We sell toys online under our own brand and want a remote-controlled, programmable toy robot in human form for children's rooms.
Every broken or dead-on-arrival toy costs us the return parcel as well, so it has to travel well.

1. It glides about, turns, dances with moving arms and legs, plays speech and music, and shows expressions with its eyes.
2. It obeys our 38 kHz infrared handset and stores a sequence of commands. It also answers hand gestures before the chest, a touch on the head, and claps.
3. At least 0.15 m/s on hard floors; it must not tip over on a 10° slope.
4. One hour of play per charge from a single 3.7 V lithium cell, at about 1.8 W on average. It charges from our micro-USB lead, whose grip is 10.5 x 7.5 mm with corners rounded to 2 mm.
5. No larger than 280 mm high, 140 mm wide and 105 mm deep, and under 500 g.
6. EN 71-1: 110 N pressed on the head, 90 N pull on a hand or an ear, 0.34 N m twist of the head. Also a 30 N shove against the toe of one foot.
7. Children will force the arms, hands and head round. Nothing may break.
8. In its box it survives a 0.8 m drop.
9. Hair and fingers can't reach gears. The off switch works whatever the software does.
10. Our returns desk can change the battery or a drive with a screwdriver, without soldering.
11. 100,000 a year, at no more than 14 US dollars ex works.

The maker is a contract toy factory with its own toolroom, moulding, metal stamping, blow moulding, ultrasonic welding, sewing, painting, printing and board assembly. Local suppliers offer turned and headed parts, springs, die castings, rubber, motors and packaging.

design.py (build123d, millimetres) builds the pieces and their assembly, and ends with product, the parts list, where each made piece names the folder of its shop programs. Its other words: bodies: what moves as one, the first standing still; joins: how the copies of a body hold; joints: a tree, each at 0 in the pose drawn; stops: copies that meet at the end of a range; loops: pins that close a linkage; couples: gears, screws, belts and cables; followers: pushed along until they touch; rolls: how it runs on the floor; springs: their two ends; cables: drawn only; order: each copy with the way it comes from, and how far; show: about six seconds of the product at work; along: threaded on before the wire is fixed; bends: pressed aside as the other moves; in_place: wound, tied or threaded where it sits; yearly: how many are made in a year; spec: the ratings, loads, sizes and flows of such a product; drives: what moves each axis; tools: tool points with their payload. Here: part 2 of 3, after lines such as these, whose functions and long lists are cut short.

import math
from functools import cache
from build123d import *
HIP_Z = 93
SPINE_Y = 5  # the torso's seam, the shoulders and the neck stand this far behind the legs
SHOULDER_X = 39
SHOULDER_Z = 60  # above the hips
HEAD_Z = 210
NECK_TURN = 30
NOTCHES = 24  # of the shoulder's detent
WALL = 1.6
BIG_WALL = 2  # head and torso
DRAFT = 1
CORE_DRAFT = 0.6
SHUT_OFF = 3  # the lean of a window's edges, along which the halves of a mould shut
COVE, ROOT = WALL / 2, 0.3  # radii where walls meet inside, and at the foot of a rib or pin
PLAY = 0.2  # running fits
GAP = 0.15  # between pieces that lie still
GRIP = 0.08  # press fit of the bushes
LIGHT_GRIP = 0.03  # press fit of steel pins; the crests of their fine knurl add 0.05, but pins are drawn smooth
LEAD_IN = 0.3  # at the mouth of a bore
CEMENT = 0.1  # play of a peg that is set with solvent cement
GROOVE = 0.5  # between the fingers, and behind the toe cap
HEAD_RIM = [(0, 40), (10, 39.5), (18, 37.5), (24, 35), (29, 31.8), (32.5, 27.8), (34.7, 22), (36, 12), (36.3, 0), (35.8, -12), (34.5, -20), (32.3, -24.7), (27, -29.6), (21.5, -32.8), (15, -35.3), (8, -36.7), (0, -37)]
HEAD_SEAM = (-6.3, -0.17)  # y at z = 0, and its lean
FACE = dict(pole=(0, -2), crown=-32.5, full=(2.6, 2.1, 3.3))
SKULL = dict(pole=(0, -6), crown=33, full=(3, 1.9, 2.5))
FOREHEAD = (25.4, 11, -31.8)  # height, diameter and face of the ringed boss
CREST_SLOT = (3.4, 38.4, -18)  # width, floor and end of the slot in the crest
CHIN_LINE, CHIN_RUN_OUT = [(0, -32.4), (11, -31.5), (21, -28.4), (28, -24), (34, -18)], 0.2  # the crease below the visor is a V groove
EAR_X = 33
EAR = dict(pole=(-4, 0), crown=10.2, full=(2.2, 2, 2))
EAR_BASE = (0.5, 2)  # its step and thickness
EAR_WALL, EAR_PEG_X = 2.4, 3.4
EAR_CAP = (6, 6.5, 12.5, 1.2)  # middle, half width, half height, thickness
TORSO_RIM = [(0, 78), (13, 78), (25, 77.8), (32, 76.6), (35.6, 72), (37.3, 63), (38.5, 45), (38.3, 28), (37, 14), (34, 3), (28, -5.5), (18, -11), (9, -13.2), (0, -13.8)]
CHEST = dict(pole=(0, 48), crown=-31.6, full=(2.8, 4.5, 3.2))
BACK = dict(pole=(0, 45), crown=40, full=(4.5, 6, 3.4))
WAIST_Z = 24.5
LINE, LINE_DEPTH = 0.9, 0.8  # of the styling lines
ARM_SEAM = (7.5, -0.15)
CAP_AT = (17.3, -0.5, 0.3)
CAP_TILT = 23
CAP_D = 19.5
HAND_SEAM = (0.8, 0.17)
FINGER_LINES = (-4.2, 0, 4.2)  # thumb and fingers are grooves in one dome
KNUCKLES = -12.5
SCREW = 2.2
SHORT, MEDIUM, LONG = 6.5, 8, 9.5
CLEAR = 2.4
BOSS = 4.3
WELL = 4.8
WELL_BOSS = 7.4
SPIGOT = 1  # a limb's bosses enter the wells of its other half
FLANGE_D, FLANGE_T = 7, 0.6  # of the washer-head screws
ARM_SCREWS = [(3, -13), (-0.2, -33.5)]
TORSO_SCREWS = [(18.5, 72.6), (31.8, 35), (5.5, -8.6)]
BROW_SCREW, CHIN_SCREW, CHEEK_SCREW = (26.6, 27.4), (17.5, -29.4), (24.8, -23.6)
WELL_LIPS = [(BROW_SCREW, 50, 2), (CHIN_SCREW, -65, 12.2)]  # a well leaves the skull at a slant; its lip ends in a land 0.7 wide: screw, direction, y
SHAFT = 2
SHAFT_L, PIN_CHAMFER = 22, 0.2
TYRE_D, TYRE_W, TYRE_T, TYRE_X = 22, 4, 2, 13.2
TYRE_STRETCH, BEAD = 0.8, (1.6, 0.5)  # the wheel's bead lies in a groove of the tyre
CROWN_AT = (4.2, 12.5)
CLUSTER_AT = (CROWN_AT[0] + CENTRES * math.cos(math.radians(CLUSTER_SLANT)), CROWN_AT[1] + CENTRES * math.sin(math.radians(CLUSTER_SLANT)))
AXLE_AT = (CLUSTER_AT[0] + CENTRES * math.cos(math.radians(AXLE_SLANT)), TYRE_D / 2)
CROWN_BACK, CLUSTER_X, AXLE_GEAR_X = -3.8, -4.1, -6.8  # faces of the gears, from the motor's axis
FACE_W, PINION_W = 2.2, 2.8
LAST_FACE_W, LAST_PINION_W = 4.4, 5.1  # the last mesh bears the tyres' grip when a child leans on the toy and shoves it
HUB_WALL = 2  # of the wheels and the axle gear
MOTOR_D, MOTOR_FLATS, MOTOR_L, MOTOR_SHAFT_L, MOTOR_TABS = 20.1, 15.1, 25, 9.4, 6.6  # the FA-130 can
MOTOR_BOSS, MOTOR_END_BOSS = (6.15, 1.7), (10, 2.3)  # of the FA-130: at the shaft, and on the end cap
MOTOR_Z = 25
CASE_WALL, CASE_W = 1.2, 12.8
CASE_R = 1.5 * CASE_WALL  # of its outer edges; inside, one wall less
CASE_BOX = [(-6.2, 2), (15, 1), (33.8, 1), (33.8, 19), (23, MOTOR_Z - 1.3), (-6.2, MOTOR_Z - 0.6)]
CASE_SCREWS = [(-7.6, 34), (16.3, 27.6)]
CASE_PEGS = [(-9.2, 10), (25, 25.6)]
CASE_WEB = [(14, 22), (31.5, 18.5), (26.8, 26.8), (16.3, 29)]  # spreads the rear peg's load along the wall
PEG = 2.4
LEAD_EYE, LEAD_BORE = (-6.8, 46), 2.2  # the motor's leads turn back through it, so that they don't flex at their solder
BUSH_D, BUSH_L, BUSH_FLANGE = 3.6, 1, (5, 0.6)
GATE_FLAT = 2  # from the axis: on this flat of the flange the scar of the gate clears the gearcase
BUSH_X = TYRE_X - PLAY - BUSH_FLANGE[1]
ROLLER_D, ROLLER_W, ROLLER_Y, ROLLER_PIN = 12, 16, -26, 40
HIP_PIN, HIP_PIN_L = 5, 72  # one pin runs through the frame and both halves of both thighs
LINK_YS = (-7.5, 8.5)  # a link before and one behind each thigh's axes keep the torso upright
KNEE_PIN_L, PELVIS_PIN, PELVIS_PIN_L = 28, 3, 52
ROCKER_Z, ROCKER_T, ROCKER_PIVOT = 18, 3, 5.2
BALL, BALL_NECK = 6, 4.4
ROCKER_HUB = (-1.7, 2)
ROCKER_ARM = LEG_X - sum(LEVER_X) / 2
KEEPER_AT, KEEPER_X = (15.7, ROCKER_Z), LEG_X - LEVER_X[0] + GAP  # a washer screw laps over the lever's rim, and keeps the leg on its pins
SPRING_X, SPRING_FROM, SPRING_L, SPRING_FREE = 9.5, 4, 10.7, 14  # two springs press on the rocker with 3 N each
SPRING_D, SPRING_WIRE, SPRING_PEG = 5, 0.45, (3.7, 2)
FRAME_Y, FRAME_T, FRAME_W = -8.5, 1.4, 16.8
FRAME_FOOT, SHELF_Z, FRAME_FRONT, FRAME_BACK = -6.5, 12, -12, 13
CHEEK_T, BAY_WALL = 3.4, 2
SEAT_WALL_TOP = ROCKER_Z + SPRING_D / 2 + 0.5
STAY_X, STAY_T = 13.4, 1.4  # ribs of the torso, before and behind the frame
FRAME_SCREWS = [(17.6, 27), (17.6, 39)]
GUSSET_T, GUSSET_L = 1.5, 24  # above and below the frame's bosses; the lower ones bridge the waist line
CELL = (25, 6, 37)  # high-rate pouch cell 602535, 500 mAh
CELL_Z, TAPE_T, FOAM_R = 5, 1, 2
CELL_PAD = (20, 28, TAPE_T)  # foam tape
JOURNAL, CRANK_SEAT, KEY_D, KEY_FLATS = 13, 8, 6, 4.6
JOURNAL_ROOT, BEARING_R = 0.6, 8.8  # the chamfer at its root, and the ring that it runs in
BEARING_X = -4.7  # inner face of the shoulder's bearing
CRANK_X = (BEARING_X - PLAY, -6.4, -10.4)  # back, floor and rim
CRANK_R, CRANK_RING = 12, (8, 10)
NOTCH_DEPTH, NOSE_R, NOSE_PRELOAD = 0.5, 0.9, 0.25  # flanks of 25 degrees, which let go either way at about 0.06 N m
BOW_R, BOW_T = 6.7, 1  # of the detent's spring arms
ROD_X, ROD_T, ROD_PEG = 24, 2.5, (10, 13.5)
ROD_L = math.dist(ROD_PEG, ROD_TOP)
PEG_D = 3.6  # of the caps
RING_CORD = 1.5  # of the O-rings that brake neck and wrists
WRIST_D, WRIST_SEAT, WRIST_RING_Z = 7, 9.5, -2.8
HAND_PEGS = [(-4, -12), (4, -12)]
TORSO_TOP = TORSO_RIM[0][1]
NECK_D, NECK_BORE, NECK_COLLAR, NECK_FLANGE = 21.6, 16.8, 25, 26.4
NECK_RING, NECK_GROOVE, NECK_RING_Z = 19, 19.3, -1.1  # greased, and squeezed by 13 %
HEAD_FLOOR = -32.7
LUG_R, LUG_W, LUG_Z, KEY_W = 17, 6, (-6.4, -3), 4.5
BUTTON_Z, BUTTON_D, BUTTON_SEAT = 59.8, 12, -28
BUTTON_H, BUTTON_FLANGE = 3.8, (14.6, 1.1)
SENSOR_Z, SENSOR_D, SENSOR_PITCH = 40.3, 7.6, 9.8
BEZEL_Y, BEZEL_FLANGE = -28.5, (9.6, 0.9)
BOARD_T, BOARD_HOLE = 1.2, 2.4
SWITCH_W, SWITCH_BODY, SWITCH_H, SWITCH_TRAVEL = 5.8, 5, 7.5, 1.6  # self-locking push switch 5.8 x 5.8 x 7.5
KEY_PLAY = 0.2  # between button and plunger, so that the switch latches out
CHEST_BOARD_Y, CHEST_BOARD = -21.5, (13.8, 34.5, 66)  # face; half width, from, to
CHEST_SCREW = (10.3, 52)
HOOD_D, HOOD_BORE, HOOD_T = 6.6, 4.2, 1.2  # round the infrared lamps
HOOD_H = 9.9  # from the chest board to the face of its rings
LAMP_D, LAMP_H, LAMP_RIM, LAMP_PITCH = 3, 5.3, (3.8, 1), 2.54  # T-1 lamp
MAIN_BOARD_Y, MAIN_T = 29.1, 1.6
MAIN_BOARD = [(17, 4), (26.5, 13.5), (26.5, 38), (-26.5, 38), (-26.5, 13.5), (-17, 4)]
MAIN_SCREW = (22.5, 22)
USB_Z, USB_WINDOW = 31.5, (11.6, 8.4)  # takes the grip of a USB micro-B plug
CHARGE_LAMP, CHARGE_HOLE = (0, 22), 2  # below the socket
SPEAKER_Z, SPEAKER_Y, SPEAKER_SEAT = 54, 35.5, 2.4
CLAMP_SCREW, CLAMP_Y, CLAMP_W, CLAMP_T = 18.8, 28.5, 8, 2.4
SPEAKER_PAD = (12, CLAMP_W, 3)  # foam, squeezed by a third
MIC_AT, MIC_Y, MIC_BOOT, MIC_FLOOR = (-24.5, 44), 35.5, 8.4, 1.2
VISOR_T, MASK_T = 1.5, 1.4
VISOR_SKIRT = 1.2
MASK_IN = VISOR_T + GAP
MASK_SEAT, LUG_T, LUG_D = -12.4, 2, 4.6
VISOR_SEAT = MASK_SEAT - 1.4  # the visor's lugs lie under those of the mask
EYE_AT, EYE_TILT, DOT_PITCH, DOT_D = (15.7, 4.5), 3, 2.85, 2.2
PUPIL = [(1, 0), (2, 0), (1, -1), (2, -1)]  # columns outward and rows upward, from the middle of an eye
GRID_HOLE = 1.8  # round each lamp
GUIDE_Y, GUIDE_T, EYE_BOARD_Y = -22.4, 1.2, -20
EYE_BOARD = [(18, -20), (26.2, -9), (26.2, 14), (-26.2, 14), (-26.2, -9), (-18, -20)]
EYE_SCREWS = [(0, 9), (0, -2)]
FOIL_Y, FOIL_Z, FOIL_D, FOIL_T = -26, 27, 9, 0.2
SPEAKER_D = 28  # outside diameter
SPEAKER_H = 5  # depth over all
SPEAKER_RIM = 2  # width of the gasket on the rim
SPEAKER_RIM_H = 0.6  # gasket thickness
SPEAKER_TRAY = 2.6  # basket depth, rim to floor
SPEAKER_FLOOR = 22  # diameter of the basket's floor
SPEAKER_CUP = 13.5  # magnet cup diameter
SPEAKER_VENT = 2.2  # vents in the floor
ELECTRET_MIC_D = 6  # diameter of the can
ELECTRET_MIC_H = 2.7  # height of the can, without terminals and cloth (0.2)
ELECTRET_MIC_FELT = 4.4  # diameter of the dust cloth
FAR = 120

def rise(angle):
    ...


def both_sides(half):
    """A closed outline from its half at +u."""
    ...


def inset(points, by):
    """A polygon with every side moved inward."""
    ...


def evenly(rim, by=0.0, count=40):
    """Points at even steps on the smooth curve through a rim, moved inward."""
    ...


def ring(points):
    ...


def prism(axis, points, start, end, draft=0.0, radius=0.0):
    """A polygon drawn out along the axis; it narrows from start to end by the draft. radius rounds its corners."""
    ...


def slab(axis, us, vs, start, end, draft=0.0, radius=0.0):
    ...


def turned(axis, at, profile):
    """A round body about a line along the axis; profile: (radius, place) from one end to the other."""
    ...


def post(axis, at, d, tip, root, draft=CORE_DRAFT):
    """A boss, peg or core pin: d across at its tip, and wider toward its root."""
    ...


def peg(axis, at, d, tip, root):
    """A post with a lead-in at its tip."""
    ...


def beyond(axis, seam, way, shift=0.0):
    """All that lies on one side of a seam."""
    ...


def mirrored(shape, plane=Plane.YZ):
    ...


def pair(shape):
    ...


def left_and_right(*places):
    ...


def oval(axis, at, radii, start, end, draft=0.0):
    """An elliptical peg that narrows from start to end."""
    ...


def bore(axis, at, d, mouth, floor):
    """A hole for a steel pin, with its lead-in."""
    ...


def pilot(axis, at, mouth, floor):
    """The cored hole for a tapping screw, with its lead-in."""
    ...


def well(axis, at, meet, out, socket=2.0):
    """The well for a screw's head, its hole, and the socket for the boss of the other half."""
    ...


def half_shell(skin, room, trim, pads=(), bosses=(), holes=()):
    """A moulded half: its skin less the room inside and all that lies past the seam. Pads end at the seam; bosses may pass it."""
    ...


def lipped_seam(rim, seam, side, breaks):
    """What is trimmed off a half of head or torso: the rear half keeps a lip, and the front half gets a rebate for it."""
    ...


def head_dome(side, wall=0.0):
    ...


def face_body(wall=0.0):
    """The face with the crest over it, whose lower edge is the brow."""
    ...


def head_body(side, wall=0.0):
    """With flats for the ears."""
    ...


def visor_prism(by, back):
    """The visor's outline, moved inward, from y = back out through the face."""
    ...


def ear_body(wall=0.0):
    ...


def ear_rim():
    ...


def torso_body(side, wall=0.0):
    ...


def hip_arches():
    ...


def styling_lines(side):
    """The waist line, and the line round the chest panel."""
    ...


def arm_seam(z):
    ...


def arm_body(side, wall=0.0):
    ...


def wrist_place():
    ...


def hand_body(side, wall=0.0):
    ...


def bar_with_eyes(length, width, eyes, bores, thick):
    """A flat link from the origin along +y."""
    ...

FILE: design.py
def make_axle_bush():
    """Its flange is caught between the gearcase and the wheel, and takes the wheel's thrust."""
    hole, r, (flange, thick) = (SHAFT + PLAY) / 2, (BUSH_D + GRIP) / 2, BUSH_FLANGE
    with BuildPart() as bush:
        with BuildSketch(Plane.XZ):
            Polygon((hole, -thick), (flange / 2, -thick), (flange / 2, 0), (r, 0), (r, BUSH_L - PIN_CHAMFER), (r - PIN_CHAMFER, BUSH_L), (hole, BUSH_L), align=None)
        revolve(axis=Axis.Z)
        split(bisect_by=Plane.YZ.offset(GATE_FLAT), keep=Keep.BOTTOM)
    return bush.part


def spoked_drum(d, width, hole, hub_wall):
    """Rim, hub and a web between them, from z = 0."""
    r, hub, lean = d / 2, hole / 2 + hub_wall, width / 2 * rise(DRAFT)
    low, high = (width - WALL) / 2, (width + WALL) / 2
    with BuildPart() as drum:
        with BuildSketch(Plane.XZ):
            Polygon((hole / 2, LEAD_IN), (hole / 2 + LEAD_IN, 0), (hub, 0), (hub + lean, low), (r - 1.3 - lean, low), (r - 1.3, 0), (r - lean, 0), (r, width / 2), (r - lean, width), (r - 1.3, width), (r - 1.3 - lean, high), (hub + lean, high), (hub, width), (hole / 2 + LEAD_IN, width), (hole / 2, width - LEAD_IN), align=None)
        revolve(axis=Axis.Z)
    return drum.part


def bead(d):
    """A ridge round the middle of a rim."""
    r, middle, (wide, high) = d / 2, TYRE_W / 2, BEAD
    with BuildPart() as ridge:
        with BuildSketch(Plane.XZ):
            Polygon((r - 0.3, middle - wide / 2 - 0.3), (r + high, middle - wide / 2 + high), (r + high, middle + wide / 2 - high), (r - 0.3, middle + wide / 2 + 0.3), align=None)
        revolve(axis=Axis.Z)
    return ridge.part


def make_wheel():
    rim = TYRE_D - 2 * TYRE_T + TYRE_STRETCH
    with BuildPart() as wheel:
        add(spoked_drum(rim, TYRE_W, SHAFT - LIGHT_GRIP, HUB_WALL))
        add(bead(rim))
    return wheel.part


def make_tyre():
    with BuildPart() as tyre:
        Cylinder(TYRE_D / 2, TYRE_W, align=(Align.CENTER, Align.CENTER, Align.MIN))
        fillet(tyre.edges().filter_by(GeomType.CIRCLE), 0.8)
        Cylinder(TYRE_D / 2 - TYRE_T, 3 * TYRE_W, mode=Mode.SUBTRACT)
        add(bead(TYRE_D - 2 * TYRE_T), mode=Mode.SUBTRACT)
    return tyre.part


def make_roller():
    return spoked_drum(ROLLER_D, ROLLER_W, SHAFT + PLAY, 1.2)


def case_body(wall):
    """Half the gearcase toward +x: the box for the gears and the tower for the motor."""
    half, top = MOTOR_FLATS / 2 + 0.2 + CASE_WALL, MOTOR_Z + MOTOR_L + 0.25 + CASE_WALL
    foot = MOTOR_Z - 0.1 - CASE_WALL - (0 if wall else 2 * CASE_R)
    tower = [(CROWN_AT[0] - half, foot), (CROWN_AT[0] + half, foot), (CROWN_AT[0] + half, top), (CROWN_AT[0] - half, top)]
    with BuildPart() as box:
        add(prism("x", inset(CASE_BOX, wall), -0.5 - wall, CASE_W - wall, CORE_DRAFT, 3 - wall))
        fillet(box.faces().sort_by(Axis.X)[-1].edges(), CASE_R - wall)
    with BuildPart() as cradle:
        add(prism("x", inset(tower, wall), -0.6 - wall, MOTOR_D / 2 + 0.1 + CASE_WALL - wall, CORE_DRAFT))
        fillet(cradle.edges().filter_by_position(Axis.X, 0, FAR), CASE_R - wall)
    return [box.part, cradle.part]


def case_notches():
    """For the motor's two bearings, its terminals and its leads."""
    top, (y, z) = MOTOR_Z + MOTOR_L, LEAD_EYE
    bearings = [post("z", (0, CROWN_AT[0]), d + 0.1, h - 2.6, h + 2.6, 0) for (d, _), h in ((MOTOR_BOSS, MOTOR_Z - 0.7), (MOTOR_END_BOSS, top + 0.7))]
    return [*bearings, slab("x", (CROWN_AT[0] - 1.5, CROWN_AT[0] + 1.5), (top - 1, top + 3), MOTOR_TABS + 1, -1, -SHUT_OFF), post("z", (0, y), LEAD_BORE, z - 2, z + 2, 0)]


def case_half(tray):
    lug = CASE_WALL + 0.3
    with BuildPart() as half:
        add(case_body(0))
        with BuildSketch(Plane.YZ):
            for (y, z), (to_y, to_z) in zip(CASE_SCREWS + CASE_PEGS, ((3, 0), (-3, -3), (3.5, 0), (-1, -3.5))):
                SlotCenterPoint((y + to_y / 2, z + to_z / 2), (y, z), 5)
            Polygon(*CASE_WEB, align=None)
        extrude(amount=lug)
        add(slab("x", (LEAD_EYE[0] - 2.5, LEAD_EYE[0] + 2.6), (LEAD_EYE[1] - 1.2, LEAD_EYE[1] + 1.2), 0, LEAD_BORE / 2 + CASE_WALL + 0.1, DRAFT))
        if tray:
            add([post("x", at, BOSS, 7, lug - 0.5) for at in CASE_SCREWS])
        add(case_body(CASE_WALL), mode=Mode.SUBTRACT)
        add([beyond("x", (0, 0), -1), *case_notches()], mode=Mode.SUBTRACT)
        wall, seat, floor = CASE_W - 0.5, (SHAFT - LIGHT_GRIP) / 2, SHAFT_L - CASE_W + 0.2
        if tray:
            add([post("x", CROWN_AT, 4.6, 1.5 * PLAY, wall), post("x", CLUSTER_AT, 4.6, PLAY, wall), post("x", (CLUSTER_AT[0] + 2.9, CLUSTER_AT[1]), 2.6, CLUSTER_X + GAP, wall)])
            add([turned("x", at, [(seat + 0.07, -1), (seat, floor - 3), (seat, floor)]) for at in (CROWN_AT, CLUSTER_AT)] + [pilot("x", at, 0, 8) for at in CASE_SCREWS], mode=Mode.SUBTRACT)
        else:
            add([post("x", CROWN_AT, 4.2, PINION_W - CROWN_BACK + PLAY / 4, wall), post("x", CLUSTER_AT, 4.2, FACE_W + LAST_PINION_W - CLUSTER_X + PLAY / 2, wall)])
            add([post("x", at, SHAFT + 0.05, 0, CASE_W + 1, 0) for at in (CROWN_AT, CLUSTER_AT)] + [post("x", at, CLEAR, -1, lug + 1, 0) for at in CASE_SCREWS], mode=Mode.SUBTRACT)
        add([post("x", AXLE_AT, BUSH_D, CASE_W + 0.5, 0, 0), post("x", AXLE_AT, BUSH_FLANGE[0] + PLAY, BUSH_X, CASE_W + 0.5), *(post("x", at, PEG + GAP, -1, lug + 1, 0) for at in CASE_PEGS)], mode=Mode.SUBTRACT)
    return half.part


def make_gearcase():
    return case_half(True)


def make_gearcase_cover():
    return mirrored(case_half(False))


# Arms, drawn for the left side
def shoulder_key(start, end, by, draft=0.0):
    with BuildPart() as key:
        with BuildSketch(Plane.YZ.offset(start)):
            Circle(KEY_D / 2 + by)
            Rectangle(2 * KEY_D, KEY_FLATS + 2 * by, mode=Mode.INTERSECT)
        extrude(amount=end - start, taper=draft)
    return key.part


@cache
def arm_half(side):
    r, out = WRIST_D / 2, 25 if side > 0 else -2
    with BuildPart() as skin:
        add(arm_body(side))
        add(wrist_place() * Rot(0, 0, 90 + 90 * side) * turned("z", (0, 0), [(r, 1), (r, -4), (r + 2, -4.2), (r + 2, -5.5), (0.5, -6)]))
        if side < 0:
            journal = [(JOURNAL / 2 - 0.05, BEARING_X + 0.1), (JOURNAL / 2, -JOURNAL_ROOT), (JOURNAL / 2 + JOURNAL_ROOT + 0.1, 0.1), (JOURNAL / 2, 0.5)]
            add([turned("x", (0, 0), journal), post("x", (0, 0), CRANK_SEAT - 0.05, CRANK_X[1] - 0.1, BEARING_X + 0.5)])
            add(shoulder_key(CRANK_X[1], CRANK_X[2] + 0.15, 0.02, CORE_DRAFT))
    trim = beyond("x", ARM_SEAM, -side)
    meets = [(at, arm_seam(at[1]) - SPIGOT) for at in ARM_SCREWS]
    if side < 0:
        pads = [post("x", at, WELL_BOSS, meet + 4, out) for at, meet in meets]
        pads += [post("x", (0, 0), JOURNAL - 0.4, 6.8, out), slab("x", (-15, 15), (-0.8, 0.8), out, 6.5, CORE_DRAFT), slab("x", (0.6, 2.6), (-11, 15), out, 7.5, CORE_DRAFT)]
        with BuildPart() as core:
            add(post("x", (0, 0), JOURNAL - 4.6, -2.4, 9))
            fillet(core.faces().sort_by(Axis.X)[0].edges(), COVE)
        holes = [well("x", at, meet, out) for at, meet in meets] + [pilot("x", (0, 0), CRANK_X[2] + 0.15, -2.1), core.part]
        with BuildPart() as half:
            add(half_shell(skin.part, arm_body(side, WALL), trim, pads, holes=[holes]))
            fillet(half.edges().filter_by_position(Axis.X, WALL - 0.05, WALL + 0.05).filter_by_position(Axis.Z, -JOURNAL / 2, FAR), ROOT)
        return half.part
    pads = [post("x", CAP_AT[1:], PEG_D + 2.6, CAP_AT[0] - 6.2, out)]
    bosses = [post("x", at, BOSS, meet, out) for at, meet in meets]
    holes = [pilot("x", at, meet, meet + 7.8) for at, meet in meets] + [post("x", CAP_AT[1:], PEG_D, CAP_AT[0] - 5, out)]
    return half_shell(skin.part, arm_body(side, WALL), trim, pads, bosses, [holes])


def make_arm_left_outer():
    return arm_half(1)


def make_arm_left_inner():
    return arm_half(-1)


def make_arm_right_outer():
    return mirrored(arm_half(1))


def make_arm_right_inner():
    return mirrored(arm_half(-1))


def make_shoulder_cap():
    """A low dome that leans with the shoulder, on a level peg."""
    r = CAP_D / 2
    with BuildPart() as disc:
        with BuildSketch():
            with BuildLine():
                Polyline((2.2, 1), (2.2, 0), (0, 0), (0, r), (1, r - 0.6), (1.5, r - 1.6))
                ThreePointArc((1.5, r - 1.6), (2, r / 2 - 0.3), (2.2, 1))
            make_face()
        revolve(axis=Axis.X)
    with BuildPart() as cap:
        add(Rot(0, -CAP_TILT, 0) * disc.part)
        add(peg("x", (0, 0), PEG_D - CEMENT, -4.6, 1))
    return cap.part


def cuff_bore(by=0.0):
    r = (WRIST_D + PLAY) / 2
    return turned("z", (0, 0), [(r + by, 1), (r + by, -1.8), (WRIST_SEAT / 2 + by, -1.9), (WRIST_SEAT / 2 + by, -3.7), (7.2 + by, -4), (7 + by, -7), (4.8 + by, -9.5)])


@cache
def hand_half(side):
    lines, out = FINGER_LINES if side > 0 else FINGER_LINES[:1], 12 * side
    with BuildPart() as fingers:
        add([slab("x", (y - LINE / 2, y + LINE / 2), (-30, KNUCKLES), -8 * side, out) for y in lines])
        add(hand_body(side, GROOVE), mode=Mode.SUBTRACT)
    with BuildPart() as room:
        add(hand_body(side, WALL))
        add(Rot(0, 0, 80 + 90 * side) * cuff_bore())
    seam = HAND_SEAM[0] + HAND_SEAM[1] * HAND_PEGS[0][1]
    pads = [post("x", at, BOSS, seam - 3 * side, out) for at in HAND_PEGS]
    holes = [fingers.part] + [[post("x", at, PEG, seam + 5, seam - 2, 0) for at in HAND_PEGS]] * (side > 0)
    with BuildPart() as half:
        add(half_shell(hand_body(side), room.part, beyond("x", HAND_SEAM, -side), pads, holes=holes))
        if side < 0:
            add([turned("x", at, [((PEG - CEMENT) / 2, seam - 1), ((PEG - CEMENT) / 2, seam + 3.6), (PEG / 2 - 0.3, seam + 4)]) for at in HAND_PEGS])
    return half.part


def make_hand_left_back():
    return hand_half(1)


def make_hand_left_palm():
    return hand_half(-1)


def make_hand_right_back():
    return mirrored(hand_half(1))


def make_hand_right_palm():
    return mirrored(hand_half(-1))


# Linkage from the hips to the shoulders
def make_crank():
    """Turns freely on the arm's journal; the detent lies in its ring of notches."""
    back, floor, rim = CRANK_X
    shoulder, tip = ROD_X + ROD_T + PLAY - SHOULDER_X, ROD_X - PLAY - SHOULDER_X
    with BuildPart() as crank:
        add(turned("x", (0, 0), [(CRANK_RING[1] - 0.9, back), (CRANK_RING[1] - 0.05, back - 0.8), (CRANK_RING[1], rim)]))
        add(post("x", (-CRANK_R, 0), 6.6, floor - 0.5, rim))
        add(post("x", (-CRANK_R, 0), 6, shoulder, rim + 0.5))
        add(post("x", (-CRANK_R, 0), BOSS, tip, shoulder + 0.5, 0))
        with BuildSketch(Plane.YZ.offset(floor)):
            Polygon(*(Vector(CRANK_RING[0] + NOTCH_DEPTH * (1 - k % 2), 0).rotate(Axis.Z, 180 * k / NOTCHES) for k in range(2 * NOTCHES)), align=None)
        extrude(amount=rim - floor, mode=Mode.SUBTRACT)
        add([post("x", (0, 0), CRANK_SEAT + PLAY, 0, rim, 0), pilot("x", (-CRANK_R, 0), tip, floor - 1.7)], mode=Mode.SUBTRACT)
    return crank.part


def make_detent():
    """Keyed and screwed on the arm. Its two spring arms are of opposite hand, so that it slips alike both ways; their noses are drawn into the notches, and take up the crank's play."""
    start, end, notch = CRANK_X[2], CRANK_X[1] - 0.1, 360 / NOTCHES
    flank = math.atan2(NOTCH_DEPTH, math.pi * (CRANK_RING[0] + NOTCH_DEPTH / 2) / NOTCHES)
    with BuildSketch() as arm:
        with BuildLine() as bow:
            CenterArc((0, 0), BOW_R, notch, 95 - notch)
        SlotArc(bow.line.edge(), BOW_T)
        with PolarLocations(CRANK_RING[0] + NOTCH_DEPTH - NOSE_R / math.cos(flank) + NOSE_PRELOAD, 1, notch):
            Circle(NOSE_R)
        Rectangle(2 * BOW_T, BOW_R, align=(Align.CENTER, Align.MIN))
    with BuildPart() as detent:
        with BuildSketch(Plane.YZ.offset(start)):
            Circle(CRANK_SEAT / 2 + 0.9)
            add([arm.sketch, arm.sketch.mirror(Plane.XZ)])
        extrude(amount=end - start)
        add(shoulder_key(start - 1, end + 1, 0.05), mode=Mode.SUBTRACT)
    return detent.part


def make_push_rod():
    return bar_with_eyes(ROD_L, 3.6, [BOSS + 3] * 2, [BOSS + PLAY] * 2, ROD_T)

def make_rocker():
    """A flat ball at each end lies in the fork of a thigh; each spring sits on a peg."""
    peg_d, peg_l = SPRING_PEG
    with BuildPart() as rocker:
        with BuildSketch():
            Polygon(*both_sides([(0, -4.6), (ROCKER_ARM - 2, -BALL_NECK / 2), (ROCKER_ARM, -BALL_NECK / 2), (ROCKER_ARM, BALL_NECK / 2), (ROCKER_ARM - 2, BALL_NECK / 2), (SPRING_X + SPRING_D / 2 + 0.5, SPRING_FROM), (0, SPRING_FROM)]), align=None)
        extrude(amount=ROCKER_T / 2, both=True)
        with Locations(*left_and_right((ROCKER_ARM, 0))):
            Sphere(BALL / 2)
        add([peg("y", at, peg_d, SPRING_FROM + peg_l, SPRING_FROM - 0.5) for at in left_and_right((SPRING_X, 0))])
        Box(FAR, FAR, ROCKER_T, mode=Mode.INTERSECT)
        add(turned("z", (0, 0), [(5.1, ROCKER_HUB[0]), (5.2, 0), (5.1, ROCKER_HUB[1])]))
        add(bore("z", (0, 0), ROCKER_PIVOT + PLAY, ROCKER_HUB[0], ROCKER_HUB[1] + 1), mode=Mode.SUBTRACT)
    return rocker.part


def make_centring_spring():
    with BuildPart() as spring:
        with BuildSketch():
            Circle(SPRING_D / 2)
            Circle(SPRING_D / 2 - SPRING_WIRE, mode=Mode.SUBTRACT)
        extrude(amount=SPRING_L)
    return spring.part


def frame_bores():
    """For the hip pin, the pins of the links and the keeper, on the left side."""
    pins = [bore("x", (y, 0), d - LIGHT_GRIP, FRAME_W, FRAME_W - CHEEK_T - 1) for y, d in ((0, HIP_PIN), *((y, PELVIS_PIN) for y in LINK_YS))]
    return [*pins, pilot("x", KEEPER_AT, KEEPER_X, KEEPER_X - SHORT - 0.6)]


def spring_windows():
    """In the shelf, under the pegs for the springs."""
    seat, (peg_d, peg_l) = SPRING_FROM + SPRING_L, SPRING_PEG
    return pair(slab("z", (SPRING_X - peg_d / 2 - 0.25, SPRING_X + peg_d / 2 + 0.25), (seat - peg_l - 0.3, seat + 0.1), ROCKER_Z, SHELF_Z - 1, -SHUT_OFF))


def plate_back(z):
    """The frame's plate is thickest at the shelf."""
    return FRAME_Y + FRAME_T + 0.35 - abs(z - SHELF_Z) * rise(CORE_DRAFT)


def make_pelvis_frame():
    """A plate with the cell's bay in front. Behind it are two cheeks for the pins, the shelf for the rocker, and a wall that seats the springs and carries the keepers."""
    bay = ((-CELL[0] / 2 - 0.6, CELL[0] / 2 + 0.6), (CELL_Z - 0.6, CELL_Z + CELL[2] + 0.6))
    back, foot, top, wing = FRAME_Y + FRAME_T, bay[1][0] - 1.4, bay[1][1] + 1.9, FRAME_SCREWS[0][0] + 3.2
    low, shelf, seat, pivot = FRAME_SCREWS[0][1] - 3.2, SHELF_Z + WALL, SPRING_FROM + SPRING_L, ROCKER_Z + ROCKER_HUB[1] + PLAY
    inner, (y, _), pad = FRAME_W - CHEEK_T, KEEPER_AT, BOSS / 2 + 0.5
    rear = 2 * y - seat
    with BuildPart() as cheek:
        with BuildSketch(Plane.YZ.offset(inner)) as outline:
            Polygon((FRAME_FRONT + 0.2, FRAME_FOOT), (FRAME_BACK - 0.3, FRAME_FOOT), (FRAME_BACK, SHELF_Z), (FRAME_Y, SHELF_Z), (FRAME_FRONT, CELL_Z), align=None)
            fillet(outline.vertices().group_by(Axis.Y)[0], 4)
        extrude(amount=CHEEK_T)
        add(slab("z", (-inner, inner), (-30, 30), SHELF_Z, FRAME_FOOT - 1, -CORE_DRAFT), mode=Mode.SUBTRACT)
    with BuildPart() as pocket:
        add(slab("y", *bay, FRAME_Y, -20, -DRAFT))
        fillet(pocket.edges().filter_by_position(Axis.Y, -19, 0), COVE)
    with BuildPart() as frame:
        add(prism("x", [(FRAME_Y, foot - 0.5), *((plate_back(z), z) for z in (foot - 0.5, SHELF_Z, top)), (FRAME_Y, top)], -wing, wing))
        add(pair(slab("y", (FRAME_W, 30), (-10, low), -20, 0)), mode=Mode.SUBTRACT)
        add(slab("y", (bay[0][0] - BAY_WALL, bay[0][1] + BAY_WALL), (foot, bay[1][1] + 1.4), FRAME_Y + 0.2, FRAME_Y - CELL[1], DRAFT, 1.5))
        fillet(frame.edges().filter_by(Edge.is_interior).filter_by_position(Axis.Y, FRAME_Y - GAP, FRAME_Y + GAP), ROOT)
        add([pocket.part, slab("y", (-8, 8), (bay[1][1] - 1, top), FRAME_Y, -20, -DRAFT)], mode=Mode.SUBTRACT)
        add([slab("z", (-FRAME_W, FRAME_W), (back - 0.5, y + pad), SHELF_Z, shelf), *pair(cheek.part)])
        add(prism("x", [(seat - 0.02, shelf), (rear, shelf), (rear - 0.1, SEAT_WALL_TOP), (seat + 0.06, SEAT_WALL_TOP)], -FRAME_W, FRAME_W))
        fillet([edge for edge in frame.edges().filter_by_position(Axis.Y, back, rear + GAP) if edge.length > 2 * CHEEK_T and edge.is_interior], COVE)
        add(spring_windows(), mode=Mode.SUBTRACT)
        add([peg("y", at, SPRING_PEG[0], seat - SPRING_PEG[1], seat + 0.5) for at in left_and_right((SPRING_X, ROCKER_Z))])
        add(pair(slab("z", (inner - 0.8, inner + 1), (y - pad, y + pad), shelf, SEAT_WALL_TOP, CORE_DRAFT)) + pair(post("x", KEEPER_AT, BOSS, KEEPER_X, inner)))
        add([post("z", (0, 0), ROCKER_PIVOT - 0.05, pivot, SHELF_Z + 0.5), post("z", (0, 0), ROCKER_PIVOT + 2, ROCKER_Z + ROCKER_HUB[0] - 0.05, SHELF_Z + 0.5)])
        add(pilot("z", (0, 0), pivot, SHELF_Z - 1), mode=Mode.SUBTRACT)
        add([*(s for hole in frame_bores() for s in pair(hole)), *(post("y", at, CLEAR, -12, 0, 0) for at in left_and_right(*FRAME_SCREWS))], mode=Mode.SUBTRACT)
    return frame.part


def foam_pad(wide, long, thick):
    with BuildPart() as pad:
        with BuildSketch():
            RectangleRounded(wide, long, FOAM_R)
        extrude(amount=thick)
    return pad.part


def make_cell_pad():
    return foam_pad(*CELL_PAD)


def make_speaker_pad():
    return foam_pad(*SPEAKER_PAD)


# Torso
TORSO_BREAKS = [((-14, 14), (70, 85)), *((xs, (z - half, z + half)) for z, half in ((SHOULDER_Z, BEARING_R + 1), (WAIST_Z, BIG_WALL)) for xs in ((30, 45), (-45, -30)))]  # in the lip, at neck, shoulders and waist line


def torso_bores():
    """For the neck and the shoulders."""
    r = (JOURNAL + PLAY) / 2
    bearing = turned("x", (SPINE_Y, SHOULDER_Z), [(r, 30), (r, SHOULDER_X - JOURNAL_ROOT - 0.1), (r + JOURNAL_ROOT + 0.1, SHOULDER_X), (r + JOURNAL_ROOT + 0.1, 45)])
    return [post("z", (0, SPINE_Y), NECK_D + 0.3, TORSO_TOP - 4, TORSO_TOP + 3, 0), *pair(bearing)]


def torso_half(side, pads, bosses, holes):
    with BuildPart() as skin:
        add(torso_body(side))
        add(styling_lines(side), mode=Mode.SUBTRACT)
        add(pair(turned("x", (SPINE_Y, SHOULDER_Z), [(BEARING_R + 0.1, SHOULDER_X - 3.5), (BEARING_R, SHOULDER_X - 0.4), (JOURNAL / 2, SHOULDER_X - PLAY)])))
    bearing = SHOULDER_X + BEARING_X
    pads = [*pads, *pair(slab("y", (bearing - 0.3, 45), (SHOULDER_Z - BEARING_R - 0.4, SHOULDER_Z + BEARING_R + 0.4), SPINE_Y + side * 30, SPINE_Y - side * 3, CORE_DRAFT))]
    return half_shell(skin.part, torso_body(side, BIG_WALL), lipped_seam(TORSO_RIM, (SPINE_Y, 0), side, TORSO_BREAKS), pads, bosses, [[*hip_arches(), *torso_bores()], holes])


def sensor_places():
    return [(k * SENSOR_PITCH, SENSOR_Z) for k in (-1, 0, 1)]


@cache
def make_torso_front():
    out, button = CHEST["crown"] - 2, (0, BUTTON_Z)
    stands = [(at, FRAME_Y, 11) for at in left_and_right(*FRAME_SCREWS)] + [(at, CHEST_BOARD_Y, 7) for at in left_and_right(CHEST_SCREW)]
    pads = [post("y", at, BOSS, tip, out) for at, tip, _ in stands] + [post("y", button, BUTTON_FLANGE[0] + 2.6, BUTTON_SEAT + 0.6, out)]
    pads += [slab("y", (x - 0.9, x + 0.9), sorted((z, z + math.copysign(8, z))), -28, SPINE_Y + 2, CORE_DRAFT) for x, z in left_and_right(*TORSO_SCREWS[::2])]
    (x, low), (_, high) = FRAME_SCREWS
    edge, ends = FRAME_Y - 0.6, (low - GUSSET_L, high + GUSSET_L)
    pads += pair(slab("y", (x - 0.85, x + 0.85), (low, high), out, edge, CORE_DRAFT))
    gussets = prism("x", [(out, ends[0]), (edge, low), (edge, high), (out, ends[1])], x - BOSS, x + BOSS)
    pads += pair(gussets & slab("y", (x - GUSSET_T / 2, x + GUSSET_T / 2), ends, out, edge - 1, CORE_DRAFT))
    pads += pair(slab("y", (STAY_X, STAY_X + STAY_T + 0.2), (-20, SHELF_Z + 2), out, FRAME_Y - CELL[1] - GAP, CORE_DRAFT))
    pads.append(post("y", (0, SENSOR_Z), BEZEL_FLANGE[0] + 1, BEZEL_Y - BEZEL_FLANGE[1] - 0.02, out))
    bosses = [post("y", at, BOSS, SPINE_Y, out) for at in left_and_right(*TORSO_SCREWS)]
    holes = [pilot("y", at, tip, tip - deep) for at, tip, deep in stands] + [pilot("y", at, SPINE_Y, SPINE_Y - 10) for at in left_and_right(*TORSO_SCREWS)]
    r = (SENSOR_D + PLAY) / 2
    holes += [turned("y", at, [(r, BEZEL_Y), (r, -30.7), (r + 0.8, -31.8)]) for at in sensor_places()]
    holes.append(turned("y", button, [(BUTTON_FLANGE[0] / 2 + 0.4, BUTTON_SEAT + 2), (BUTTON_FLANGE[0] / 2 + 0.3, BUTTON_SEAT), (BUTTON_D / 2 + PLAY, BUTTON_SEAT), (BUTTON_D / 2 + PLAY, -30.3), (BUTTON_D / 2 + 2, -32.3)]))
    return torso_half(-1, pads, bosses, holes)


def neck_stop():
    """The rib that the neck's lug meets at the end of its turn."""
    turn = math.radians(NECK_TURN)
    x = LUG_R * math.sin(turn) + LUG_W / 2 * math.cos(turn)
    return slab("y", (x - 0.25, x + 2.6), (TORSO_TOP + LUG_Z[0] - 0.6, TORSO_TOP + 2), BACK["crown"], SPINE_Y + 10.5, CORE_DRAFT)


@cache
def make_torso_rear():
    out, speaker = BACK["crown"] + 2, (0, SPEAKER_Z)
    stands = [(at, MAIN_BOARD_Y + MAIN_T, 5.9) for at in left_and_right(MAIN_SCREW)] + [(at, CLAMP_Y, 7) for at in left_and_right((CLAMP_SCREW, SPEAKER_Z))]
    pads = [post("y", at, BOSS, tip, out) for at, tip, _ in stands] + [post("y", at, WELL_BOSS, SPINE_Y - 3, out) for at in left_and_right(*TORSO_SCREWS)]
    seat = post("y", speaker, SPEAKER_D + 3, SPEAKER_Y - SPEAKER_SEAT, out) - turned("y", speaker, [(SPEAKER_D / 2 + 0.2, SPEAKER_Y - SPEAKER_SEAT - PLAY), (SPEAKER_D / 2 + 0.1, SPEAKER_Y), (SPEAKER_D / 2 - 1.5, SPEAKER_Y), (SPEAKER_D / 2 - 1.7, out + 1)])
    pads += [slab("y", (x - 4.3, x + 4.3), sorted((z - math.copysign(0.4, z), z + math.copysign(8, z))), out, SPINE_Y - 2.5, CORE_DRAFT) for x, z in left_and_right(*TORSO_SCREWS[::2])]
    pads += pair(slab("y", (TORSO_SCREWS[1][0], 42), (TORSO_SCREWS[1][1] - 3, TORSO_SCREWS[1][1] + 3), out, SPINE_Y - 2.5, CORE_DRAFT))
    pads += pair(slab("y", (STAY_X + 0.6, STAY_X + STAY_T + 1.1), (-20, 2.5), out, FRAME_BACK + GAP / 2, CORE_DRAFT))
    pads += [seat, post("y", MIC_AT, MIC_BOOT + 2.4, MIC_Y - 3.5, out), *pair(neck_stop())]
    holes = [pilot("y", at, tip, tip + deep) for at, tip, deep in stands] + [well("y", at, SPINE_Y, out) for at in left_and_right(*TORSO_SCREWS)]
    holes.append(turned("y", MIC_AT, [(MIC_BOOT / 2, MIC_Y - 4), (MIC_BOOT / 2 - 0.1, MIC_Y), (0.9, MIC_Y), (0.9, out)]))
    holes.append(slab("y", (-USB_WINDOW[0] / 2, USB_WINDOW[0] / 2), (USB_Z - USB_WINDOW[1] / 2, USB_Z + USB_WINDOW[1] / 2), SPEAKER_Y, out, radius=2.5))
    holes.append(post("y", CHARGE_LAMP, CHARGE_HOLE, SPEAKER_Y, out, 0))
    with BuildPart() as shell:
        add(torso_half(1, pads, (), holes))
        with BuildSketch(Plane.XZ.offset(-out)):
            for k in range(-2, 3):
                with Locations((0, SPEAKER_Z + 4 * k)):
                    SlotOverall(2 * math.sqrt(11.5**2 - (4 * abs(k) + 1) ** 2), 2)
        extrude(amount=out - SPEAKER_Y, mode=Mode.SUBTRACT)
    return shell.part


def make_power_button():
    """z = 0 is the face of the flange; the stem presses the switch."""
    r, top, flange, back = BUTTON_D / 2, BUTTON_H, BUTTON_FLANGE[0] / 2, -BUTTON_FLANGE[1]
    stem = BUTTON_SEAT - (CHEST_BOARD_Y - SWITCH_H - KEY_PLAY)
    with BuildPart() as button:
        with BuildSketch(Plane.XZ):
            Polygon((0, top), (r - 0.6, top), (r - 0.05, top - 0.6), (r, 0), (flange, 0), (flange, back), (r - 1.3, back), (r - 1.4, top - WALL), (1.4, top - WALL), (1.3, stem), (0, stem), align=None)
        revolve(axis=Axis.Z)
        with BuildSketch(Plane.XY.offset(top)):
            with BuildLine() as arc:
                CenterArc((0, 0), 3.7, 125, 290)
            SlotArc(arc.line.edge(), 1)
            with Locations((0, 2)):
                SlotOverall(5, 1, rotation=90)
        extrude(amount=-0.4, mode=Mode.SUBTRACT)
    return button.part


def make_sensor_bezel():
    """The receiver's window; the lamp hood holds its flange against the chest. No lamp shines into it."""
    r, (flange, thick) = SENSOR_D / 2, BEZEL_FLANGE
    with BuildPart() as bezel:
        add(turned("z", (0, 0), [(flange / 2, 0), (flange / 2, thick), (r, thick), (r - 0.05, 3), (r - 0.5, 3.3), (r - 1, 3.3), (r - 1.2, 3)]))
        add(post("z", (0, 0), SENSOR_D - 2.6, 1.8, -0.1), mode=Mode.SUBTRACT)
    return bezel.part


def make_lamp_hood():
    """Opaque. A tube round each lamp runs from the chest board, z = 0, out through the chest, so that no light reaches the receiver inside the toy."""
    r, plate, lamp = SENSOR_D / 2, CHEST_BOARD_Y - BEZEL_Y, (LAMP_D + PLAY) / 2
    tube = [(HOOD_D / 2 - 0.1, 0), (HOOD_D / 2, plate - 0.5), (r, plate - 0.5), (r - 0.05, HOOD_H - 0.3), (r - 0.4, HOOD_H), (r - 0.9, HOOD_H), (r - 1.6, HOOD_H - 0.6)]
    with BuildPart() as hood:
        with BuildSketch(Plane.XY.offset(plate)):
            SlotCenterToCenter(2 * SENSOR_PITCH, SENSOR_D + 2)
            Circle(SENSOR_D / 2 - 1, mode=Mode.SUBTRACT)
        extrude(amount=-HOOD_T)
        for at in left_and_right((SENSOR_PITCH, 0)):
            add(turned("z", at, tube))
            add(turned("z", at, [(HOOD_BORE / 2 + 0.1, 0), (HOOD_BORE / 2, plate - HOOD_T), (lamp, plate - 0.2), (lamp, HOOD_H)]), mode=Mode.SUBTRACT)
    return hood.part


def make_speaker_clamp():
    """A bar that presses a foam pad on the speaker's magnet."""
    with BuildPart() as clamp:
        with BuildSketch():
            SlotCenterToCenter(2 * CLAMP_SCREW, CLAMP_W)
            with Locations(*left_and_right((CLAMP_SCREW, 0))):
                Circle(CLEAR / 2, mode=Mode.SUBTRACT)
        extrude(amount=CLAMP_T)
    return clamp.part


def make_microphone_boot():
    r, bore, cloth, top = MIC_BOOT / 2, ELECTRET_MIC_D / 2 - 0.1, ELECTRET_MIC_FELT / 2 + 0.4, MIC_FLOOR + ELECTRET_MIC_H
    with BuildPart() as boot:
        with BuildSketch(Plane.XZ):
            Polygon((cloth, 0), (r - 0.2, 0), (r + 0.1, 0.5), (r + 0.15, top), (bore, top), (bore, MIC_FLOOR), (cloth, MIC_FLOOR), align=None)
        revolve(axis=Axis.Z)
    return boot.part


def bare_board(outline, holes, thick=BOARD_T):
    with BuildPart() as board:
        with BuildSketch():
            Polygon(*outline, align=None)
            with Locations(*holes):
                Circle(BOARD_HOLE / 2, mode=Mode.SUBTRACT)
        extrude(amount=thick)
    return board.part


def make_main_board():
    return bare_board(MAIN_BOARD, left_and_right(MAIN_SCREW), MAIN_T)


def chest_board_outline():
    half, low, high = CHEST_BOARD
    return [(half, low), (half, high), (-half, high), (-half, low)]


def make_chest_board():
    return bare_board(chest_board_outline(), left_and_right(CHEST_SCREW))


def make_eye_board():
    return bare_board(EYE_BOARD, EYE_SCREWS)


# Neck and head
def neck_bore(top):
    return post("z", (0, 0), NECK_BORE, LUG_Z[0] - 1.5, top)


def make_neck():
    """Turns in the top of the torso, z = 0, braked by an O-ring, and is keyed in the head."""
    r, flange, collar, groove = NECK_D / 2, NECK_FLANGE / 2, NECK_COLLAR / 2, NECK_GROOVE / 2
    chin = HEAD_Z + HEAD_RIM[-1][1] - HIP_Z - TORSO_TOP
    floor = HEAD_Z + HEAD_FLOOR - HIP_Z - TORSO_TOP
    lower = [(NECK_BORE / 2 - 0.2, LUG_Z[0] - 0.4), (r, LUG_Z[0] - 0.2), (r, -4.3), (flange, -4.1), (flange, -2.9), (r, -2.6), (r, -2.1), (groove, -2), (groove, -0.2), (r, 0)]
    upper = [(collar, 0.15), (collar, chin - 0.25), (r, chin - 0.1), (r, floor + 0.1), (flange, floor + 0.3), (flange, floor + 1.4), (r, floor + 1.6), (NECK_BORE / 2 - 0.2, floor + 1.8)]
    with BuildPart() as neck:
        add(turned("z", (0, 0), lower + upper))
        add(slab("y", (-LUG_W / 2 - 0.07, LUG_W / 2 + 0.07), LUG_Z, r - 1.2, LUG_R, CORE_DRAFT))
        add(slab("y", (-KEY_W / 2, KEY_W / 2), (chin - 0.5, floor + 0.8), r - 1, collar - 0.2))
        add(neck_bore(floor + 3), mode=Mode.SUBTRACT)
    return neck.part


HEAD_BREAKS = [((-14.5, 14.5), (-45, -30)), ((28, 45), (-27, 34)), ((-45, -28), (-27, 34)), ((21.5, 30), (22.5, 33)), ((-30, -21.5), (22.5, 33))]  # in the lip
EAR_KEY = (2, 5.5)  # width, and length behind the boss


def head_openings(side):
    """For the neck and the bosses of the ears; the rear half has the slots for their keys."""
    holes = [post("z", (0, 0), NECK_D + GAP, -45, HEAD_FLOOR + 1, 0), *pair(post("x", (HEAD_SEAM[0], 0), BOSS + PLAY, EAR_X - 3, EAR_X + 3, 0))]
    if side > 0:
        half = (EAR_KEY[0] + GAP) / 2
        holes += [slab("z", (-KEY_W / 2 - 0.08, KEY_W / 2 + 0.08), (5, NECK_COLLAR / 2), -44, HEAD_FLOOR + 0.8)]
        holes += pair(slab("y", (EAR_X - 2.6, EAR_X + 2.6), (-half, half), HEAD_SEAM[0] + EAR_KEY[1] + PLAY, HEAD_SEAM[0], -SHUT_OFF))
    return holes


def head_half(side, pads, bosses, holes):
    floor = slab("y", (-14.2, 14.2), (-45, HEAD_FLOOR + 0.3), 30 * side, -3 * side, CORE_DRAFT)
    return half_shell(head_body(side), head_body(side, BIG_WALL), lipped_seam(HEAD_RIM, HEAD_SEAM, side, HEAD_BREAKS), [*pads, floor], bosses, [head_openings(side), holes])


def chin_meet():
    return HEAD_SEAM[0] + HEAD_SEAM[1] * CHIN_SCREW[1]


def face_depths(places, deep=0.0):
    """Where the face lies in front of each place; with deep, the skin that far under it."""
    skin = max(head_dome(-1, deep).faces(), key=lambda face: face.area)
    return [min(point.Y for point, _ in skin.find_intersection_points(Axis((x, 0, z), (0, -1, 0)))) for x, z in places]


def chin_line():
    """Its floor faces forward and runs out at its lower edge, so that no lip stands there."""
    middle = [*((-x, z) for x, z in CHIN_LINE[:0:-1]), *CHIN_LINE]
    upper, lower = ([(x, z + way * LINE / 2) for x, z in middle] for way in (1, -1))
    edge = [tuple(point)[:2] for point in Edge.make_spline([Vector(*p) for p in lower]).positions([k / 30 for k in range(31)])]
    floor = [(x, y - CHIN_RUN_OUT) for (x, _), y in zip(edge, face_depths(edge))]
    with BuildPart() as line:
        with BuildSketch(Plane.XZ.offset(-MASK_SEAT)):
            with BuildLine():
                Spline(lower)
                Line(lower[-1], upper[-1])
                Spline(upper[::-1])
                Line(upper[0], lower[0])
            make_face()
        extrude(amount=MASK_SEAT - FACE["crown"])
        with BuildSketch():
            with BuildLine():
                Spline(floor)
                Polyline(floor[-1], (floor[-1][0], 0), (floor[0][0], 0), floor[0])
            make_face()
        extrude(amount=-FAR, mode=Mode.SUBTRACT)
    return line.part


@cache
def make_head_front():
    out = FACE["crown"]
    stands = [(at, VISOR_SEAT, 5.2) for at in left_and_right(BROW_SCREW, CHEEK_SCREW)]
    stands += [(at, chin_meet(), 10) for at in left_and_right(CHIN_SCREW)]
    bosses = [post("y", at, BOSS, tip, out) for at, tip, _ in stands]
    webs = [slab("y", (x - 1.9, x + 1.9), (z - 7, z), out, 1, CORE_DRAFT) for x, z in left_and_right(CHIN_SCREW)]
    wide, floor, end = CREST_SLOT
    holes = [visor_prism(-GAP, MASK_SEAT + 0.4), chin_line(), slab("y", (-wide / 2, wide / 2), (floor, floor + 5), end, out, -DRAFT, 1)]
    return head_half(-1, webs, bosses, holes + [pilot("y", at, tip, tip - deep) for at, tip, deep in stands])


def well_lips():
    with BuildPart() as lips:
        for at, way, y in WELL_LIPS:
            with BuildSketch(Plane.XZ.offset(-y)):
                with Locations(Location(at, way)):
                    Rectangle(WELL, BOSS, align=(Align.MIN, Align.CENTER))
            extrude(amount=-WELL_BOSS, taper=-DRAFT)
    return pair(lips.part)


@cache
def make_head_rear():
    out, brow = SKULL["crown"], MASK_SEAT + LUG_T
    pads = [post("y", at, WELL_BOSS, tip, out) for place, tip in ((BROW_SCREW, brow), (CHIN_SCREW, chin_meet() - 3)) for at in left_and_right(place)]
    holes = [well("y", at, brow, out, 0) for at in left_and_right(BROW_SCREW)] + [well("y", at, chin_meet(), out) for at in left_and_right(CHIN_SCREW)]
    with BuildPart() as shell:
        add(head_half(1, pads, (), holes))
        add(well_lips(), mode=Mode.SUBTRACT)
    return shell.part


@cache
def face_block(deep, by, back, radius=0.0):
    """The body behind the visor's face as far as y = back: deep under the face, and by inside its outline. radius rounds the edge round cheeks and chin."""
    with BuildPart() as block:
        add(face_body(deep))
        add(slab("y", (-40, 40), (-40, 40), MASK_SEAT - 2, back + 1))
        add(visor_prism(by, back), mode=Mode.INTERSECT)
        if radius:
            fillet(block.edges().sort_by(SortBy.LENGTH)[-2:].sort_by(Axis.Y)[0], radius)
    return block.part


def mask_block(by, back, radius=0.0):
    """The mask's body, which lies in the visor's skirt; with by, that far inside it."""
    return face_block(MASK_IN + by, VISOR_SKIRT + GAP + by, back, radius)


def face_lugs(start, end):
    """Four lugs for the head's screws."""
    with BuildPart() as lugs:
        with BuildSketch(Plane.XZ.offset(-start)):
            for x, z in left_and_right(BROW_SCREW, CHEEK_SCREW):
                SlotCenterPoint((0.93 * x, 0.93 * z), (x, z), LUG_D)
                with Locations((x, z)):
                    Circle(CLEAR / 2, mode=Mode.SUBTRACT)
        extrude(amount=start - end)
    return lugs.part


@cache
def make_visor():
    """A skirt runs back from its edge through the head's opening, and ends in four lugs."""
    z, d, face = FOREHEAD
    r = d / 2
    with BuildPart() as visor:
        add(face_block(0, 0, MASK_SEAT))
        add(turned("y", (0, z), [(r + 0.1, face + 2.2), (r, face + 0.3), (r - 0.3, face), (r - 1.1, face), (r - 1.4, face + 0.4), (3, face + 0.4), (2.7, face), (2, face), (1.7, face + 0.4)]))
        add(face_lugs(VISOR_SEAT, MASK_SEAT))
        add(face_block(VISOR_T, VISOR_SKIRT, MASK_SEAT + 1, COVE), mode=Mode.SUBTRACT)
    return visor.part


def eye_dots():
    """Seven columns by five rows without the corners and the pupil, for each eye: (x, z, column, row)."""
    c, s = math.cos(math.radians(EYE_TILT)), math.sin(math.radians(EYE_TILT))
    cells = [(i, j) for i in range(-3, 4) for j in range(-2, 3) if abs(i * j) < 6 and (i, j) not in PUPIL]
    return [(way * (EYE_AT[0] + DOT_PITCH * (i * c + j * s)), EYE_AT[1] + DOT_PITCH * (j * c - i * s), way * (i + 4), j) for way in (1, -1) for i, j in cells]


@cache
def make_eye_mask():
    """A cup behind the visor, with a cell for each lamp, a flange on the visor's skirt, and four lugs for the head's screws."""
    back = MASK_SEAT + LUG_T
    with BuildPart() as room:
        add(mask_block(MASK_T, back + 1, COVE))
        add([*(post("y", at, BOSS, GUIDE_Y, FACE["crown"]) for at in EYE_SCREWS), post("y", (0, FOIL_Z), FOIL_D + 0.6, FOIL_Y, FACE["crown"], 5)], mode=Mode.SUBTRACT)
    with BuildPart() as mask:
        add(mask_block(0, back, COVE))
        add(visor_prism(0, back) - beyond("y", (MASK_SEAT, 0), -1))
        add(face_lugs(MASK_SEAT, back))
        add(room.part, mode=Mode.SUBTRACT)
        add([pilot("y", at, GUIDE_Y, GUIDE_Y - 6.5) for at in EYE_SCREWS], mode=Mode.SUBTRACT)
        with BuildSketch(Plane.XZ.offset(-GUIDE_Y)):
            with Locations(*((x, z) for x, z, _, _ in eye_dots())):
                Circle(DOT_D / 2 + 0.1)
        extrude(amount=15, mode=Mode.SUBTRACT)
    return mask.part


@cache
def make_light_guide():
    """A pipe from each lamp to its cell of the mask."""
    places = [(x, z) for x, z, _, _ in eye_dots()]
    with BuildPart() as guide:
        with BuildSketch(Plane.XZ.offset(-GUIDE_Y)):
            with Locations((0, EYE_AT[1] - 0.2)):
                RectangleRounded(2 * EYE_AT[0] + 7 * DOT_PITCH + 0.6, 5 * DOT_PITCH + 4, 4)
        extrude(amount=-GUIDE_T)
        add([post("y", at, DOT_D - 0.2, tip, GUIDE_Y + 0.3) for at, tip in zip(places, face_depths([(x + math.copysign(DOT_D / 2, x), z) for x, z in places], MASK_IN))])
        fillet([foot.edge() for foot in guide.faces().filter_by_position(Axis.Y, GUIDE_Y - GAP, GUIDE_Y + GAP).sort_by(SortBy.AREA)[-1].inner_wires()], ROOT)
        add([post("y", at, CLEAR, GUIDE_Y - 1, 0, 0) for at in EYE_SCREWS], mode=Mode.SUBTRACT)
    return guide.part


def make_lamp_grid():
    """Opaque, between the eye board and the light guide: each lamp lies in a hole of its own, and lights only its own pipe."""
    (_, high), (_, low) = EYE_SCREWS
    with BuildPart() as grid:
        with BuildSketch():
            for way in (1, -1):
                with Locations(Location((way * EYE_AT[0], EYE_AT[1]), -way * EYE_TILT)):
                    RectangleRounded(7 * DOT_PITCH + 0.8, 5 * DOT_PITCH + 0.8, 4.4)
            with Locations((0, (high + low) / 2)):
                SlotCenterToCenter(high - low, LUG_D, rotation=90)
                Rectangle(EYE_AT[0], 4)
            with Locations(*((x, z) for x, z, _, _ in eye_dots())):
                Circle(GRID_HOLE / 2, mode=Mode.SUBTRACT)
            with Locations(*EYE_SCREWS):
                Circle(CLEAR / 2, mode=Mode.SUBTRACT)
        extrude(amount=EYE_BOARD_Y - GUIDE_Y - GUIDE_T)
    return grid.part


def make_touch_foil():
    with BuildPart() as foil:
        Cylinder(FOIL_D / 2, FOIL_T, align=(Align.CENTER, Align.CENTER, Align.MIN))
    return foil.part


def ear_patch(by, start):
    return oval("x", (EAR_CAP[0], 0), (EAR_CAP[1] + by, EAR_CAP[2] + by), start, EAR["crown"] + 2)


def make_ear():
    """The head of a screw in its boss lies behind the wall of the head."""
    boss, cap, tip = (HEAD_SEAM[0], 0), (EAR_CAP[0], 0), -BIG_WALL - 2 * GAP
    with BuildPart() as ear:
        holes = [ear_patch(GAP, 2) - ear_body(EAR_CAP[3] + 0.05), post("x", cap, PEG, EAR_PEG_X - 1.4, EAR["crown"] + 1)]
        base = Solid.make_loft([ring([Vector(x, y, z) for y, z in evenly(ear_rim()[2:] + ear_rim()[:2], x * rise(2 * DRAFT) - EAR_BASE[0], 28)]) for x in (-1, EAR_BASE[1])], ruled=True)
        add(half_shell(ear_body() + base, ear_body(EAR_WALL), beyond("x", (0, 0), -1), [post("x", cap, PEG + 2.4, 3, EAR["crown"])], holes=[holes]))
        add(post("x", boss, BOSS - 0.05, tip, EAR["crown"] - 1.5))
        add(slab("x", (boss[0], boss[0] + EAR_KEY[1] + 0.1), (-EAR_KEY[0] / 2 - 0.1, EAR_KEY[0] / 2 + 0.1), EAR["crown"] - 2.1, tip + 0.3, CORE_DRAFT))
        add(pilot("x", boss, tip, EAR["crown"] - 2), mode=Mode.SUBTRACT)
    return ear.part

def make_ear_cap():
    with BuildPart() as cap:
        add(ear_body() & ear_patch(0, 2))
        add(ear_body(EAR_CAP[3]), mode=Mode.SUBTRACT)
        add(peg("x", (EAR_CAP[0], 0), PEG - CEMENT, EAR_PEG_X, EAR["crown"] - 1.6))
    return cap.part


# Bought parts
def tapping_screw(length, flanged=False):
    r, lift = SCREW / 2, FLANGE_T * flanged
    head = [(FLANGE_D / 2, 0), (FLANGE_D / 2, FLANGE_T), (2.1, FLANGE_T)] if flanged else [(2.1, 0)]
    with BuildPart() as screw:
        with BuildSketch(Plane.XZ):
            Polygon((0, -length), (0.2, -length), (r, 1.76 - length), (r, 0), *head, (2.1, 1.06 + lift / 2), (1.4, 1.83 + lift / 2), (0, 1.83 + lift / 2), align=None)
        revolve(axis=Axis.Z)
        with BuildSketch(Plane.XY.offset(0.9 + lift / 2)):
            Rectangle(2.2, 0.5)
            Rectangle(0.5, 2.2)
        extrude(amount=2, mode=Mode.SUBTRACT)
    return screw.part


def o_ring(bore):
    with BuildPart() as cord:
        Torus((bore + RING_CORD) / 2, RING_CORD / 2)
    return cord.part


def make_motor():
    """The can stands below z = 0, with its flats toward y."""
    cap = 5
    with BuildPart() as motor:
        for less, top, length in ((0, 0, MOTOR_L - cap), (1, cap - MOTOR_L, cap)):
            with BuildSketch(Plane.XY.offset(top)):
                Circle((MOTOR_D - less) / 2)
                Rectangle(2 * MOTOR_D, MOTOR_FLATS - less, mode=Mode.INTERSECT)
            extrude(amount=-length)
        fillet(motor.faces().sort_by(Axis.Z)[-1].edges(), 0.9)
        add([post("z", (0, 0), MOTOR_BOSS[0], MOTOR_BOSS[1], -1, 0), post("z", (0, 0), MOTOR_END_BOSS[0], -MOTOR_L - MOTOR_END_BOSS[1], 1 - MOTOR_L, 0)])
        with Locations(*((x, 0, -MOTOR_L - 1.5) for x in (-MOTOR_TABS, MOTOR_TABS))):
            Box(0.4, 2, 3)
        Cylinder(SHAFT / 2 + 0.02, 5.2, mode=Mode.SUBTRACT)
    return motor.part


def make_motor_shaft():
    return post("z", (0, 0), SHAFT, MOTOR_SHAFT_L, -2.5, 0)


def make_cell():
    with BuildPart() as cell:
        Box(*CELL, align=(Align.CENTER, Align.MAX, Align.MIN))
        fillet(cell.edges().filter_by(Axis.Z), 1.8)
    return cell.part


def make_speaker_basket():
    a, b, g = SPEAKER_D / 2 - SPEAKER_RIM - 0.8, SPEAKER_FLOOR / 2, -SPEAKER_RIM_H
    with BuildPart() as basket:
        with BuildSketch(Plane.XZ):  # 0.5 mm sheet, pressed to a tray with a flat rim
            with BuildLine():
                Polyline((0, -SPEAKER_TRAY), (b, -SPEAKER_TRAY), (a, g), (SPEAKER_D / 2, g), (SPEAKER_D / 2, g - 0.5), (a + 0.5, g - 0.5), (b + 0.4, -SPEAKER_TRAY - 0.5), (0, -SPEAKER_TRAY - 0.5), close=True)
            make_face()
        revolve(axis=Axis.Z)
        with PolarLocations((SPEAKER_CUP + SPEAKER_FLOOR) / 4, 6):
            Cylinder(SPEAKER_VENT / 2, 100, mode=Mode.SUBTRACT)
        with Locations((0, 0, -SPEAKER_H)):
            Cylinder(SPEAKER_CUP / 2, SPEAKER_H - SPEAKER_TRAY, align=(Align.CENTER, Align.CENTER, Align.MIN))  # the magnet in its cup
        fillet(basket.edges().group_by(Axis.Z)[0], 0.5)
    return basket.part
